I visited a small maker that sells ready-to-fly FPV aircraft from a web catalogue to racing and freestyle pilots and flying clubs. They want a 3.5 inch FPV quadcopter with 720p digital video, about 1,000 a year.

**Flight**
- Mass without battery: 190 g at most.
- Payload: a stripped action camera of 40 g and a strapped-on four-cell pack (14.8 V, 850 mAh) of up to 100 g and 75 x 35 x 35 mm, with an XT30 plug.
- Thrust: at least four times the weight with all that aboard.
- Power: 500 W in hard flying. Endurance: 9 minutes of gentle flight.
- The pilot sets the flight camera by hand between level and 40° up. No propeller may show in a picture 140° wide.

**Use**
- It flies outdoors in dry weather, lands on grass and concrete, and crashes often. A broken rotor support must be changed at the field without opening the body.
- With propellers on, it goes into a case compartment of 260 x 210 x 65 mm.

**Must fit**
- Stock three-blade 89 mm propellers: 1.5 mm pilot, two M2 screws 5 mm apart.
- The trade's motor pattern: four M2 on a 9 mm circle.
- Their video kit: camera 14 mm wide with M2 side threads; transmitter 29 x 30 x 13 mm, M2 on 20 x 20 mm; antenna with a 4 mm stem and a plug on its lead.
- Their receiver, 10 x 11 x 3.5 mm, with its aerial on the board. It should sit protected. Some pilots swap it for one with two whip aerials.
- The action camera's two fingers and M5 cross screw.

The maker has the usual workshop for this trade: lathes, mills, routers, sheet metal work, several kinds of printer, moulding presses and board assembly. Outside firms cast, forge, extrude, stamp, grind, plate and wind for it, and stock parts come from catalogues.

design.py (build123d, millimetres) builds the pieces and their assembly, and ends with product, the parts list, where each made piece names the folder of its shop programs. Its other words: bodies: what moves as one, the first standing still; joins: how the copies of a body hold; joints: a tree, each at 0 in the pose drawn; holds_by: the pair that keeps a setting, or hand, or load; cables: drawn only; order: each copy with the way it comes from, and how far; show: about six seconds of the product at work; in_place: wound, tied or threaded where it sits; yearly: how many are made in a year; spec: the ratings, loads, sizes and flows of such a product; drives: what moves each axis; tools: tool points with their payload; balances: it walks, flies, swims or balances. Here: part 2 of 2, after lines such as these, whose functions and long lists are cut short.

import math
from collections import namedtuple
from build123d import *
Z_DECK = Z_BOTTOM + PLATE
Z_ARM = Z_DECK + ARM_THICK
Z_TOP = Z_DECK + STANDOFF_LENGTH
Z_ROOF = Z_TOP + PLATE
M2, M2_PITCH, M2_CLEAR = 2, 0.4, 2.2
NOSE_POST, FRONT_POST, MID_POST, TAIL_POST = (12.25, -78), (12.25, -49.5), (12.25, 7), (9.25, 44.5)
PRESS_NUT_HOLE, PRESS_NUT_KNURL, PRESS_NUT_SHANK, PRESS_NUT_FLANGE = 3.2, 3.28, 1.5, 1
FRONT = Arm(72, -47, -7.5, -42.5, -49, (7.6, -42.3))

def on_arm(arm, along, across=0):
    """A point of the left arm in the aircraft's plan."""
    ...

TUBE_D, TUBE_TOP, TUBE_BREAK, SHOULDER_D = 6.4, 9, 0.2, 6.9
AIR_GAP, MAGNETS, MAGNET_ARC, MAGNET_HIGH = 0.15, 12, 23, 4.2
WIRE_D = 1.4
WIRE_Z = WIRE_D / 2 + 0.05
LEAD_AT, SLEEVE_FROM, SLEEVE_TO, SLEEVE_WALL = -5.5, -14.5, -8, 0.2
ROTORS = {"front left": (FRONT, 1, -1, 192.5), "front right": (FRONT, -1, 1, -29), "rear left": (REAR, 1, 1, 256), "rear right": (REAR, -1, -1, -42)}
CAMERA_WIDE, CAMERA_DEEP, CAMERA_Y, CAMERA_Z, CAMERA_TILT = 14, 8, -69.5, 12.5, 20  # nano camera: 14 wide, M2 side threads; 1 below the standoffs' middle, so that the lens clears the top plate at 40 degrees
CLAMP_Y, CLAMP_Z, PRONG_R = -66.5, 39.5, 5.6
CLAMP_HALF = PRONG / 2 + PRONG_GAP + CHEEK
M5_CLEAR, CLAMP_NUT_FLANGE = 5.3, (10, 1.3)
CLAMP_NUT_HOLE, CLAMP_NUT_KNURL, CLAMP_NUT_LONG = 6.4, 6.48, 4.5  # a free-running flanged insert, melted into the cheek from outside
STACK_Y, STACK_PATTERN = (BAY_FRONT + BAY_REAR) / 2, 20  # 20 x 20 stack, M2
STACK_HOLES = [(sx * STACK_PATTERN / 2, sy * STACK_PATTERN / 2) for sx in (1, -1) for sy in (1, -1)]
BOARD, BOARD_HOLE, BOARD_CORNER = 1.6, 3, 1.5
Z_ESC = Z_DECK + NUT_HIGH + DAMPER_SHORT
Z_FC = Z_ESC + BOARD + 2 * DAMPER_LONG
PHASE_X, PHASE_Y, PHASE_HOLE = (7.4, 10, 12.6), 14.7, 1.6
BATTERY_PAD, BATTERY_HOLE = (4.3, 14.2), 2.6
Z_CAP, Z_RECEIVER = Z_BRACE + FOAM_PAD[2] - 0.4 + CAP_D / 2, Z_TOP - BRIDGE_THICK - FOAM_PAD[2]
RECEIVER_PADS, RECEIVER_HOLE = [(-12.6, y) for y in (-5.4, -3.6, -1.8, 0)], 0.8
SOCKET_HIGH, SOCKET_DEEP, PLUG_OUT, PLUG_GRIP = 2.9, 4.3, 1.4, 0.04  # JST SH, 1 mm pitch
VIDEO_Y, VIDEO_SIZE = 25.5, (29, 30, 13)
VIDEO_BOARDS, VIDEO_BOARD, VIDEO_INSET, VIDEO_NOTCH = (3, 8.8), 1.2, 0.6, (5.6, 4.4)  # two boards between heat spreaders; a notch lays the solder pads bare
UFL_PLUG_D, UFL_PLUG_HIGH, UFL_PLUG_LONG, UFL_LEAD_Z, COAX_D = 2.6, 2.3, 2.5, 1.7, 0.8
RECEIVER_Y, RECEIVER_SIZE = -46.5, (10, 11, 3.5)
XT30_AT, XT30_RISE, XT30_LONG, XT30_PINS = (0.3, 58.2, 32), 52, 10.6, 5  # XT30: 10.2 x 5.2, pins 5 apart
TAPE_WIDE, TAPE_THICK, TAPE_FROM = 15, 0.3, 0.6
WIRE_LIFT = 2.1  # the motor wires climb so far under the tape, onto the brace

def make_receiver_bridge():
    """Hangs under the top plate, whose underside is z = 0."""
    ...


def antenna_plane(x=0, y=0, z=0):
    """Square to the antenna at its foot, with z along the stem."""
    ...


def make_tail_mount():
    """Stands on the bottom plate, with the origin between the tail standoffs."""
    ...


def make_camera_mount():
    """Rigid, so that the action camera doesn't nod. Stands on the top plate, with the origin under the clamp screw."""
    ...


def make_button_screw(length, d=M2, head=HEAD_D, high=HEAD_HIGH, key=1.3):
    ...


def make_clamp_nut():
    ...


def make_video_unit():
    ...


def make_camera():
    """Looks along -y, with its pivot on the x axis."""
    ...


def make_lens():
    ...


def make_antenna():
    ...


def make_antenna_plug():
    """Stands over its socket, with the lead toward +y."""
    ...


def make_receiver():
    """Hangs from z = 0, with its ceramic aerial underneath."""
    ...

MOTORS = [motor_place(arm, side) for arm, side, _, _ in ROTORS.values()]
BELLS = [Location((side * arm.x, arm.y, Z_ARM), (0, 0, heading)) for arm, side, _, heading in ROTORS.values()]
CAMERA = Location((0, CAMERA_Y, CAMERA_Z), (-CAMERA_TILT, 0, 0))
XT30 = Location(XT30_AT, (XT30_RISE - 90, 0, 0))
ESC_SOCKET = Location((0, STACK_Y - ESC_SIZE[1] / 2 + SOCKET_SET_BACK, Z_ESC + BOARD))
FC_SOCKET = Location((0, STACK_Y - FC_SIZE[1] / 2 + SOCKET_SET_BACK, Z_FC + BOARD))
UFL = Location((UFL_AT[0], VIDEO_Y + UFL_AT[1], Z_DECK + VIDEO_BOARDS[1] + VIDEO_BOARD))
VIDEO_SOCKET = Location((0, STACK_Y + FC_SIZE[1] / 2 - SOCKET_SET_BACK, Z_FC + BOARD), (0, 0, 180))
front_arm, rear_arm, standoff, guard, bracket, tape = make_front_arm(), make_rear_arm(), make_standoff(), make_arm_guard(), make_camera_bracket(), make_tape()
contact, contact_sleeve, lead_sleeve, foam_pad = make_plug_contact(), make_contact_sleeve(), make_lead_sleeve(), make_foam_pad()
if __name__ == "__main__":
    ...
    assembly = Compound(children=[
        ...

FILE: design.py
        *[motor * lead_sleeve for motor in MOTORS],  # Lead sleeve
        Location((0, VIDEO_Y, Z_DECK)) * make_video_unit(),  # Video unit-1
        Location((0, TAIL_POST[1], Z_DECK)) * make_tail_mount(),  # Tail mount-1
        Location(antenna_plane()) * make_antenna(),  # Antenna-1
        UFL * make_antenna_plug(),  # Antenna plug-1
        Location((*NOSE_POST, CAMERA_Z)) * bracket,  # Camera bracket-1
        Location((-NOSE_POST[0], NOSE_POST[1], CAMERA_Z), (0, 180, 0)) * bracket,  # Camera bracket-2
        CAMERA * make_camera(),  # Camera-1
        CAMERA * make_lens(),  # Lens-1
        Location((0, FRONT_POST[1], Z_TOP)) * make_receiver_bridge(),  # Receiver bridge-1
        Location((0, RECEIVER_Y, Z_RECEIVER)) * foam_pad,  # Foam pad-2
        Location((0, RECEIVER_Y, Z_RECEIVER)) * make_receiver(),  # Receiver-1
        Location((0, CLAMP_Y, Z_ROOF)) * make_camera_mount(),  # Camera mount-1
        Location((CLAMP_HALF, CLAMP_Y, CLAMP_Z), (0, 90, 0)) * make_button_screw(20, 5, 9.5, 2.75, 3),  # Clamp screw-1
        Location((-CLAMP_HALF, CLAMP_Y, CLAMP_Z), (0, 90, 0)) * make_clamp_nut(),  # Clamp nut-1
    ])


# ---------------------------------------------------------------- cables
def point(place, x, y, z):
    return [round(v, 2) for v in (place * Pos(x, y, z)).position]


def cable(d, colour, points, first="frame"):
    """A cable through points; at each it heads from the point before to the point after."""
    ways = [Vector(points[min(k + 1, len(points) - 1)]) - Vector(points[max(k - 1, 0)]) for k in range(len(points))]
    return {"d": d, "finish": colour + " rubber", "through": [["frame" if k else first, list(p), [round(v, 3) for v in way.normalized()]] for k, (p, way) in enumerate(zip(points, ways))]}


def phase_wire(arm, side, lane):
    """From the winding along the arm, under the tape and over the brace to its pad. Lane 0 is nearest the stack."""
    inward = 1 if arm is FRONT else -1
    across, high = inward * (1 - lane) * WIRE_D, Z_ARM + WIRE_Z + WIRE_LIFT
    pad_x, pad_y = PHASE_X[2 - lane], STACK_Y - inward * PHASE_Y
    on_top = [(*on_arm(arm, along, across), z) for along, z in ((LEAD_AT - 0.4, Z_ARM + WIRE_Z + SLEEVE_WALL), (SLEEVE_FROM, Z_ARM + WIRE_Z + SLEEVE_WALL), (arm.root + TAPE_FROM + TAPE_WIDE + 4, Z_ARM + WIRE_Z),
                                                               (arm.root + TAPE_FROM + TAPE_WIDE, Z_ARM + WIRE_Z + 0.05), (arm.root + TAPE_FROM, high))]
    if arm is FRONT:
        over = [(23.5, -36.6 - 1.3 * lane, high + 0.5 + 0.5 * lane), (17 - 1.2 * lane, -36.6 - 1.5 * lane, high + 0.4)]
    else:
        over = [(22.3 - 0.9 * lane, 2 + 1.2 * lane, high + 0.2), (16.3 - 2 * lane, -0.8 + 1.1 * lane, high + 0.2)]
    return cable(WIRE_D, "black", [[round(side * x, 2), round(y, 2), round(z, 2)] for x, y, z in on_top + over + [(pad_x, pad_y, Z_ESC + BOARD + WIRE_D / 2)]])


def battery_lead(side, colour):
    return cable(2.7, colour, [[side * BATTERY_PAD[0], STACK_Y + BATTERY_PAD[1], Z_ESC + BOARD + 1], [side * 5.8, 0.5, 14.2], [side * 5.4, 9, 18.6], [side * 2.2, 22, 20.6], [side * 1.5, 35, 21.4],
                               [0.2 + side * 1.5, 45, 22.6], point(XT30, side * XT30_PINS / 2, 0, -5.5), point(XT30, side * XT30_PINS / 2, 0, -3)])


def stack_wire(way, colour):
    low, high = (point(place, way - 3.5, -PLUG_OUT, 1.6) for place in (ESC_SOCKET, FC_SOCKET))
    return {"d": 0.7, "finish": colour + " rubber", "through": [["frame", low, [0, -1, 0]], ["frame", [low[0], low[1] - 3.6, (low[2] + high[2]) / 2], [0, 0, 1]], ["frame", high, [0, 1, 0]]]}


def video_wire(way, colour):
    x, y, z = point(VIDEO_SOCKET, way - 1.5, -PLUG_OUT, 1.6)
    return cable(0.7, colour, [[x, y, z], [x, y + 3, z + 1], [x, 6, z + 1.9], [x, 11.2, z + 0.5], [x, 13.4, Z_DECK + VIDEO_BOARDS[1] + VIDEO_BOARD]])


def video_edge(x, end, board):
    """On the front (-1) or rear edge of one of the video unit's boards."""
    return [x, VIDEO_Y + end * (VIDEO_SIZE[1] / 2 - VIDEO_INSET / 2), Z_DECK + VIDEO_BOARDS[board] + VIDEO_BOARD / 2]


def antenna_lead():
    """From the stem's foot through the tail mount's floor, and in a slack loop behind the video unit up to its plug."""
    stem, bend = antenna_plane(), 3 * COAX_D + 0.1
    plug = Vector(point(UFL, 0, UFL_PLUG_LONG, UFL_LEAD_Z))
    hanging = plug + Vector(0, bend, -bend)
    way = [(stem.origin, -stem.z_dir), (stem.origin - stem.z_dir * 3.2, -stem.z_dir), (hanging - Vector(bend, 0, bend), (1, 0, 0)), (hanging, (0, 0, 1)), (plug, (0, -1, 0))]
    return {"d": COAX_D, "finish": "black rubber", "through": [["frame", [round(v, 2) for v in at], [round(v, 3) for v in heading]] for at, heading in way]}


def receiver_wire(way, colour):
    x, y = RECEIVER_PADS[way]
    start = [-4.2 + 0.9 * way, RECEIVER_Y + RECEIVER_SIZE[1] / 2, Z_RECEIVER - 1]
    return cable(0.7, colour, [start, [start[0], -37, 20.2], [-6.8 + 0.8 * way, -30, 20.2], [-9.8 + 0.3 * way, STACK_Y + y - 1.2, 19], [x, STACK_Y + y, Z_FC + BOARD + 0.2]])


# ---------------------------------------------------------------- product
def made(folder, material, finish, **more):
    return {"folder": folder, "material": material, "finish": finish, **more}


def bought(name, finish, material, grams, **more):
    return {"bought": name, "finish": finish, "material": material, "grams": grams, **more}


def thread(start, end, male=False, d=M2, pitch=M2_PITCH):
    return {"male": male, "d": d, "pitch": pitch, "from": list(start), "to": list(end)}


def button_screw(length):
    return bought(f"button head socket screw M2 x {length}, steel 10.9, black nickel, with nylon thread lock patch", "#6b6662 metal", "steel", round(0.06 + 0.02 * length, 2), threads=[thread((0, 0, 0), (0, 0, -length), True)])


def copies(name, first, last=None):
    return [f"{name}-{n}" for n in range(first, (last or first) + 1)]


def share(name, motor, each, skip=0):
    """The copies of a piece that belong to motor 1 to 4."""
    return copies(name, skip + each * (motor - 1) + 1, skip + each * motor)


def put(names, way=(0, 0, 1), travel=30, **more):
    return {"put": names, "from": list(way), "travel": travel, **more}


DOWN = (0, 0, -1)
PROPELLERS = ["Propeller CW-1", "Propeller CCW-1", "Propeller CCW-2", "Propeller CW-2"]
ARMS = ["Front arm-1", "Front arm-2", "Rear arm-1", "Rear arm-2"]
CARBON, GREEN, ANODISED, SMOKE = "#24232b plastic", "#5cf02c plastic", "#262226 anodised", "#4d4658 clear plastic"


def poles(n):
    return share("Magnet", n, MAGNETS // 2) + share("South magnet", n, MAGNETS // 2)


def rotor_copies(n):
    return [*(f"{name}-{n}" for name in ("Bell", "Flux ring", "Motor shaft", "Shim", "E-clip", "Balancing putty")), PROPELLERS[n - 1], *poles(n), *share("Bearing inner ring", n, 2), *share("Screw M2x7", n, 2, 16)]


def motor_joins(n):
    return [[f"Stator core-{n}", f"Motor base-{n}", "glue"], [f"Flux ring-{n}", f"Bell-{n}", "press"], [f"Motor shaft-{n}", f"Bell-{n}", "press"], [f"E-clip-{n}", f"Motor shaft-{n}", "snap"],
            *[[ring, f"Motor base-{n}", "press"] for ring in share("Bearing outer ring", n, 2)],
            *[[stuck, f"Flux ring-{n}", "glue"] for stuck in (*poles(n), f"Balancing putty-{n}")],
            *[[magnet, f"Bell-{n}", "glue"] for magnet in poles(n)], [f"Tape-{n}", ARMS[n - 1], "glue"]]


def motor_steps(n):
    (outer_low, outer_high), (inner_low, inner_high) = (share(name, n, 2) for name in ("Bearing outer ring", "Bearing inner ring"))
    clip_way = [round(v, 3) for v in (Rot(BELLS[n - 1].orientation) * Pos(-1, 0, 0)).position]
    # North and south magnets go in turn between the bell's teeth. Their glue also bonds them to the teeth, which locks ring and bell. Once it has set, the rotor is spun on a balancer and brought to grade G6.3 with putty.
    return [{"group": f"rotor {n}", "steps": [{"put": [f"Bell-{n}"]}, put([f"Motor shaft-{n}"], DOWN), put([f"Flux ring-{n}"], DOWN), put(share("Magnet", n, MAGNETS // 2), DOWN),
                                              put(share("South magnet", n, MAGNETS // 2), DOWN), put([f"Balancing putty-{n}"], DOWN)]},
            {"group": f"motor {n}", "steps": [{"put": [f"Motor base-{n}"]}, put([outer_low, inner_low], DOWN), put([outer_high, inner_high]), put([f"Stator core-{n}", f"Stator winding-{n}"]),
                                              put([f"@rotor {n}"]), put([f"Shim-{n}"], DOWN), put([f"E-clip-{n}"], clip_way, 12)]},
            put([f"Arm guard-{n}"], DOWN), put(share("Compression limiter", n, 4), DOWN), put([f"@motor {n}"]), put(share("Screw M2x7", n, 4), DOWN),
            put([f"Lead sleeve-{n}"])]  # shrunk onto the motor's wires beforehand


product = {
    "name": "TCMMRC Avenger 35 HD, 3.5 inch FPV quadcopter",
    "yearly": 1000,
    "pieces": {
        "Bottom plate": made("bottom_plate", "phenolic laminate", CARBON),
        "Top plate": made("top_plate", "phenolic laminate", CARBON),
        "Front brace": made("front_brace", "phenolic laminate", CARBON),
        "Rear brace": made("rear_brace", "phenolic laminate", CARBON),
        "Front arm": made("front_arm", "phenolic laminate", CARBON),
        "Rear arm": made("rear_arm", "phenolic laminate", CARBON),
        "Standoff": made("standoff", "aluminium 6061-T6", ANODISED),
        "Arm guard": made("arm_guard", "TPU", GREEN),
        "Camera bracket": made("camera_bracket", "TPU", GREEN),
        "Receiver bridge": made("receiver_bridge", "TPU", GREEN),
        "Tail mount": made("tail_mount", "TPU", GREEN),
        "Camera mount": made("camera_mount", "PETG", "#1d1b22 plastic"),
        "Motor base": made("motor_base", "aluminium 7075-T6", ANODISED),
        "Bell": made("bell", "aluminium 7075-T6", ANODISED),
        "Flux ring": made("flux_ring", "free-cutting steel 11SMnPb30", "blackened steel"),
        "Motor shaft": made("motor_shaft", "stainless steel 420", "stainless steel"),
        "Speed controller": made("speed_controller", "FR4", "black plastic"),
        "Flight controller": made("flight_controller", "FR4", "black plastic"),
        "Propeller CW": bought("standard FPV propeller 3520, three blades, T-mount, clockwise", SMOKE, "PC", 1.45),
        "Propeller CCW": bought("standard FPV propeller 3520, three blades, T-mount, anticlockwise", SMOKE, "PC", 1.45),
        "Stator core": bought("wound motor stator 1404, 9 teeth, 4000 rpm/V, 14.8 V 185 W", "dark grey steel", "electrical steel", 2.2),
        "Stator winding": bought("wound motor stator 1404, 9 teeth, 4000 rpm/V, 14.8 V 185 W", "copper", "copper", 1.4),
        "Magnet": bought("arc magnet N52SH (150 C), 3.1 x 4.2 x 1, north inside, nickel plated", "nickel", "neodymium", 0.1),
        "South magnet": bought("arc magnet N52SH (150 C), 3.1 x 4.2 x 1, south inside, nickel plated", "nickel", "neodymium", 0.1),
        "Balancing putty": bought("two-part epoxy balancing putty", "#2a5fd0 plastic", "epoxy", 0.004),
        "Bearing outer ring": bought("ball bearing MR52ZZ, 2 x 5 x 2.5", "steel", "steel", 0.14),
        "Bearing inner ring": bought("ball bearing MR52ZZ, 2 x 5 x 2.5", "steel", "steel", 0.06),
        "Shim": bought("shim washer 2 x 3.2 x 0.3", "brass", "brass", 0.01),
        "E-clip": {"bought": "DIN6799 1.5"},
        **{f"Screw M2x{length}": button_screw(length) for length in (6, 7, 8, 20)},
        "Nut": {"bought": "ISO4032 M2"},
        "Lock nut": {"bought": "ISO10511 M2"},
        "Press nut": bought("knurled press nut M2 for laminate", "steel", "stainless steel", 0.15, threads=[thread((0, 0, -PRESS_NUT_FLANGE), (0, 0, PRESS_NUT_SHANK))]),
        "Compression limiter": bought("flanged spacer sleeve for M2, 3.2 x 1.3", "stainless steel", "stainless steel", 0.08),
        "Clamp screw": {"bought": "ISO7380 M5x20", "finish": "chrome"},
        "Clamp nut": bought("flanged knurled heat-set insert M5, brass, nickel plated", "chrome", "brass", 1.1, threads=[thread((0, 0, -CLAMP_NUT_FLANGE[1]), (0, 0, CLAMP_NUT_LONG), d=5, pitch=0.8)]),
        "Damper": bought("silicone stack grommet M2", "#e8c21c rubber", "silicone", 0.08),
        "Stack socket": bought("JST SH connector socket, 8 contacts", "white plastic", "PA6", 0.15),
        "Stack plug": bought("JST SH connector plug, 8 crimp contacts", "white plastic", "PA6", 0.1),
        "Video socket": bought("JST SH connector socket, 4 contacts", "white plastic", "PA6", 0.1),
        "Video plug": bought("JST SH connector plug, 4 crimp contacts", "white plastic", "PA6", 0.05),
        "USB socket": bought("USB-C receptacle, 16 pins", "stainless steel", "stainless steel", 0.7),
        "Capacitor": bought("electrolytic capacitor 220 uF 35 V, low ESR, 8 x 11.5", "black plastic", "aluminium", 1),
        "Battery plug": bought("XT30 plug, male, 30 A, 60 A in bursts", "#f7d84a plastic", "PA6", 0.4),
        "Plug contact": bought("XT30 plug, male, 30 A, 60 A in bursts", "gold", "brass", 0.33),
        "Red sleeve": bought("heat-shrink tube 3.2, red", "#e8482c rubber", "rubber", 0.015),
        "Black sleeve": bought("heat-shrink tube 3.2, black", "black rubber", "rubber", 0.015),
        "Lead sleeve": bought("heat-shrink tube 4, black", "black rubber", "rubber", 0.018),
        "Video unit": bought("digital video transmitter 720p, 5.8 GHz, 7.4 to 26 V, 6 W", "aluminium", "aluminium", 19, threads=[thread((x, y, 0), (x, y, 5.5)) for x, y in STACK_HOLES]),
        "Antenna": bought("mushroom antenna 5.8 GHz, 50 ohms, circular, with U.FL lead", "#2b272d plastic", "ABS", 4),
        "Antenna plug": bought("U.FL plug, crimped on the antenna's lead", "gold", "brass", 0.03),
        "Camera": bought("nano FPV camera 720p, 14 mm", "black plastic", "ABS", 3.3, threads=[thread((side * CAMERA_WIDE / 2, 0, 0), (side * (CAMERA_WIDE / 2 - 3), 0, 0)) for side in (1, -1)]),
        "Lens": bought("nano FPV camera 720p, 14 mm", "#3a2438 glass", "glass", 0.02),
        "Receiver": bought("radio receiver 2.4 GHz with ceramic aerial, 3.6 to 5.5 V, 0.1 A", "#1c2a3a plastic", "FR4", 0.6),
        "Foam pad": bought("double-sided foam tape, 1 thick", "dark grey rubber", "foam", 0.01),
        "Tape": bought("cloth tape, 15 wide", "#3b3a3f fabric", "fabric", 0.1, flexible=True),
    },
    "bodies": {"frame": [], **{f"{name} rotor": rotor_copies(n) for n, name in enumerate(ROTORS, 1)}, "camera": ["Camera-1", "Lens-1", *copies("Screw M2x6", 19, 20)]},
    "joins": [
        *[join for n in (1, 2, 3, 4) for join in motor_joins(n)],
        *[[nut, plate, "press"] for nut, plate in zip(copies("Press nut", 1, 10), ["Bottom plate-1"] * 4 + ["Front brace-1"] * 2 + ["Rear brace-1"] * 2 + ["Top plate-1"] * 2)],
        *[[sleeve, post, "press"] for sleeve, post in zip(["Camera bracket-1", "Camera bracket-2", "Receiver bridge-1", "Receiver bridge-1"], copies("Standoff", 1, 4))],
        ["Antenna-1", "Tail mount-1", "press"], ["Clamp nut-1", "Camera mount-1", "press"],
        *[[pad, stuck, "glue"] for pad, pair in (("Foam pad-1", ("Rear brace-1", "Capacitor-1")), ("Foam pad-2", ("Receiver bridge-1", "Receiver-1"))) for stuck in pair],
        ["Stack socket-1", "Speed controller-1", "solder"], ["Capacitor-1", "Speed controller-1", "solder"],
        *[[socket, "Flight controller-1", "solder"] for socket in ("Stack socket-2", "Video socket-1", "USB socket-1")],
        ["Red sleeve-1", "Plug contact-1", "crimp"], ["Black sleeve-1", "Plug contact-2", "crimp"],  # shrunk on by heat
        ["Stack plug-1", "Stack socket-1", "press"], ["Stack plug-2", "Stack socket-2", "press"], ["Video plug-1", "Video socket-1", "press"], ["Antenna plug-1", "Video unit-1", "press"],  # friction latches, pulled by hand
    ],
    "joints": [
        *[{"name": name, "type": "hinge", "on": "frame", "moves": f"{name} rotor", "at": [side * arm.x, arm.y, Z_ARM + TUBE_TOP / 2], "axis": [0, 0, hand]} for name, (arm, side, hand, _) in ROTORS.items()],
        # The camera is flown between level and 40 degrees up; it swings from the bottom plate to the top plate. Its brackets slide on the standoffs to set its height.
        {"name": "camera tilt", "type": "hinge", "on": "frame", "moves": "camera", "at": [0, CAMERA_Y, CAMERA_Z], "axis": [-1, 0, 0], "range": [-49, 26], "holds_by": ["Camera bracket-1", "Camera-1"]},
    ],
    # Direct drive at 2.4 mN m an ampere: 8.4 A rated and 12.5 A at full throttle, where the propeller turns 37,000 rpm and lifts 4 N; 42,000 rpm as it unloads in fast flight.
    "drives": [{"joint": name, "by": [f"Stator core-{n}", f"Flux ring-{n}"], "rated": 0.02, "peak": 0.03, "speed": 252000, "brake": False} for n, name in enumerate(ROTORS, 1)],
    # The action camera isn't part of the product: its two fingers go into the mount's gaps, tilt about the clamp screw and are clamped by it. Empty, the screw is only snug.
    "tools": [{"on": "Camera mount-1", "at": [0, CLAMP_Y, CLAMP_Z], "payload_kg": 0.04}],
    "balances": True,
    # Battery rail: the pilot's four-cell pack, 14.8 V (16.8 full), 34 A rated and 50 A in bursts, through the XT30 plug and two 16 AWG leads to the speed controller and its capacitor.
    #   Motors 1 to 4: each on its own 20 A bridge of the speed controller, through three 24 AWG wires along its arm. No brakes or encoders: the idle phase gives the angle.
    #   Flight controller: battery, ground, current, telemetry and four motor signals through the eight-way stack cable, 0.6 A. It times every draw above the plug's 30 A, then eases the motors back to 30 A.
    #   Video unit: battery, ground and a serial pair through the four-way video cable, 0.4 A. It feeds the camera and the antenna through one coaxial cable each.
    # 10 V rail: a regulator on the speed controller, 0.1 A, for the four gate drivers. Each gate has its resistor, and a suppressor diode across the battery rail takes the braking spikes.
    # 5 V rail: step-down converter on the flight controller, 2 A. It and the USB socket each feed the 4.5 V rail through a diode, so that neither feeds the other or the battery rail.
    #   Receiver: 4.5 V, ground and a serial pair through four wires, 0.1 A.
    # 3.3 V rails: one regulator on each board, for the processors, the gyroscope and the current amplifier.
    # Stop: the pilot's disarm switch, or the loss of the radio link, cuts all four motor signals; pulling the plug isolates. There is no fuse, and the pack isn't part of the product.
    "cables": [
        *[phase_wire(arm, side, lane) for arm, side, _, _ in ROTORS.values() for lane in range(3)],
        battery_lead(-1, "#e8482c"), battery_lead(1, "black"),
        *[stack_wire(way, colour) for way, colour in enumerate(["red", "black", "green", "orange", "brown", "purple", "yellow", "blue"])],
        *[video_wire(way, colour) for way, colour in enumerate(["red", "black", "white", "grey"])],
        *[receiver_wire(way, colour) for way, colour in enumerate(["red", "black", "white", "yellow"])],
        # The camera's cable lies low over the stack, which leaves the way under the top plate clear for the strap of the pilot's battery.
        cable(1.4, "black", [point(CAMERA, 0, CAMERA_DEEP / 2, 0), [1.5, -59, 11.5], [6.5, -50, 14], [7, -40, 18.4], [5.5, -30, 19.4], [5, -12, 19.4], [8.3, 0, 18], [8.8, 6, 14], video_edge(8.8, -1, 1)], "camera"),
        antenna_lead(),
    ],
    "order": [
        {"put": ["Bottom plate-1"]}, put(copies("Press nut", 1, 4), DOWN), put(copies("Screw M2x20", 1, 4), DOWN), put(copies("Nut", 1, 4)),
        *[put([arm]) for arm in ARMS],
        {"group": "front clamp", "steps": [{"put": ["Front brace-1"]}, put(copies("Press nut", 5, 6))]}, put(["@front clamp"]),
        {"group": "rear clamp", "steps": [{"put": ["Rear brace-1"]}, put(copies("Press nut", 7, 8))]}, put(["@rear clamp"]),
        put(copies("Screw M2x8", 1, 4)), put(copies("Screw M2x8", 5, 8), DOWN), put(copies("Standoff", 1, 8)), put(copies("Screw M2x6", 1, 8), DOWN),
        *[step for n in (1, 2, 3, 4) for step in motor_steps(n)],
        {"group": "lower board", "steps": [{"put": ["Speed controller-1"]}, put(["Stack socket-1"]), put(copies("Damper", 1, 4)), put(["Stack plug-1"], (0, -1, 0))]},
        put(["Foam pad-1"]), put(["@lower board"]), put(["Capacitor-1"]),
        {"group": "upper board", "steps": [{"put": ["Flight controller-1"]}, put(["Stack socket-2", "Video socket-1", "USB socket-1"]), put(copies("Damper", 5, 8), DOWN), put(["Video plug-1"], (0, 1, 0))]},
        put(["@upper board"]), put(copies("Lock nut", 1, 4)), put(["Stack plug-2"], (0, -1, 0)),  # the short stack cable reaches the upper board once that is seated
        put(["Video unit-1"]), put(copies("Screw M2x6", 15, 18), DOWN),
        put(["Tail mount-1"]), put(["Antenna-1"], antenna_plane().z_dir), put(["Antenna plug-1"]),
        # The leads are soldered on before the upper board goes in, and their plug is held aside until here
        {"group": "battery lead", "steps": [{"put": ["Battery plug-1", *copies("Plug contact", 1, 2)]}, put(["Red sleeve-1", "Black sleeve-1"], -Plane(XT30).z_dir)]}, put(["@battery lead"]),
        {"group": "nose", "steps": [{"put": ["Camera-1", "Lens-1"]}, put(["Camera bracket-1"], (1, 0, 0)), put(["Screw M2x6-19"], (1, 0, 0)), put(["Camera bracket-2"], (-1, 0, 0)), put(["Screw M2x6-20"], (-1, 0, 0))]},
        put(["@nose"]),
        {"group": "radio", "steps": [{"put": ["Receiver bridge-1"]}, put(["Foam pad-2"], DOWN), put(["Receiver-1"], DOWN)]}, put(["@radio"]),
        {"put": copies("Tape", 1, 4), "in_place": "wound"},
        {"group": "roof", "steps": [{"put": ["Top plate-1"]}, put(copies("Press nut", 9, 10), DOWN)]}, put(["@roof"]), put(copies("Screw M2x6", 9, 14)),
        {"group": "clamp", "steps": [{"put": ["Camera mount-1"]}, put(["Clamp nut-1"], (-1, 0, 0))]}, put(["@clamp"]),
        put(copies("Screw M2x8", 9, 10)), put(copies("Screw M2x6", 21, 22)), put(["Clamp screw-1"], (1, 0, 0)),
        put(PROPELLERS), put(copies("Screw M2x7", 17, 24)),
    ],
    "show": [
        {"move": {"camera tilt": -CAMERA_TILT}, "seconds": 0.7},
        {"move": {"camera tilt": 40 - CAMERA_TILT}, "seconds": 1},
        {"move": {name: 360 for name in ROTORS}, "seconds": 1.3},
        {"move": {name: 3240 for name in ROTORS}, "seconds": 3, "steady": True},
    ],
    "spec": {"grams": 171, "volts": 14.8, "watts": 500, "run_hours": 0.15,
             "loads": [*[{"on": f"Motor base-{n}", "newtons": 4, "way": [0, 0, 1]} for n in (1, 2, 3, 4)], {"on": "Top plate-1", "newtons": 6, "way": [0, 0, -1]},
                       {"on": "Camera mount-1", "newtons": 2.5, "way": [0, 0, -1], "at": [0, CLAMP_Y, CLAMP_Z]}]},
}
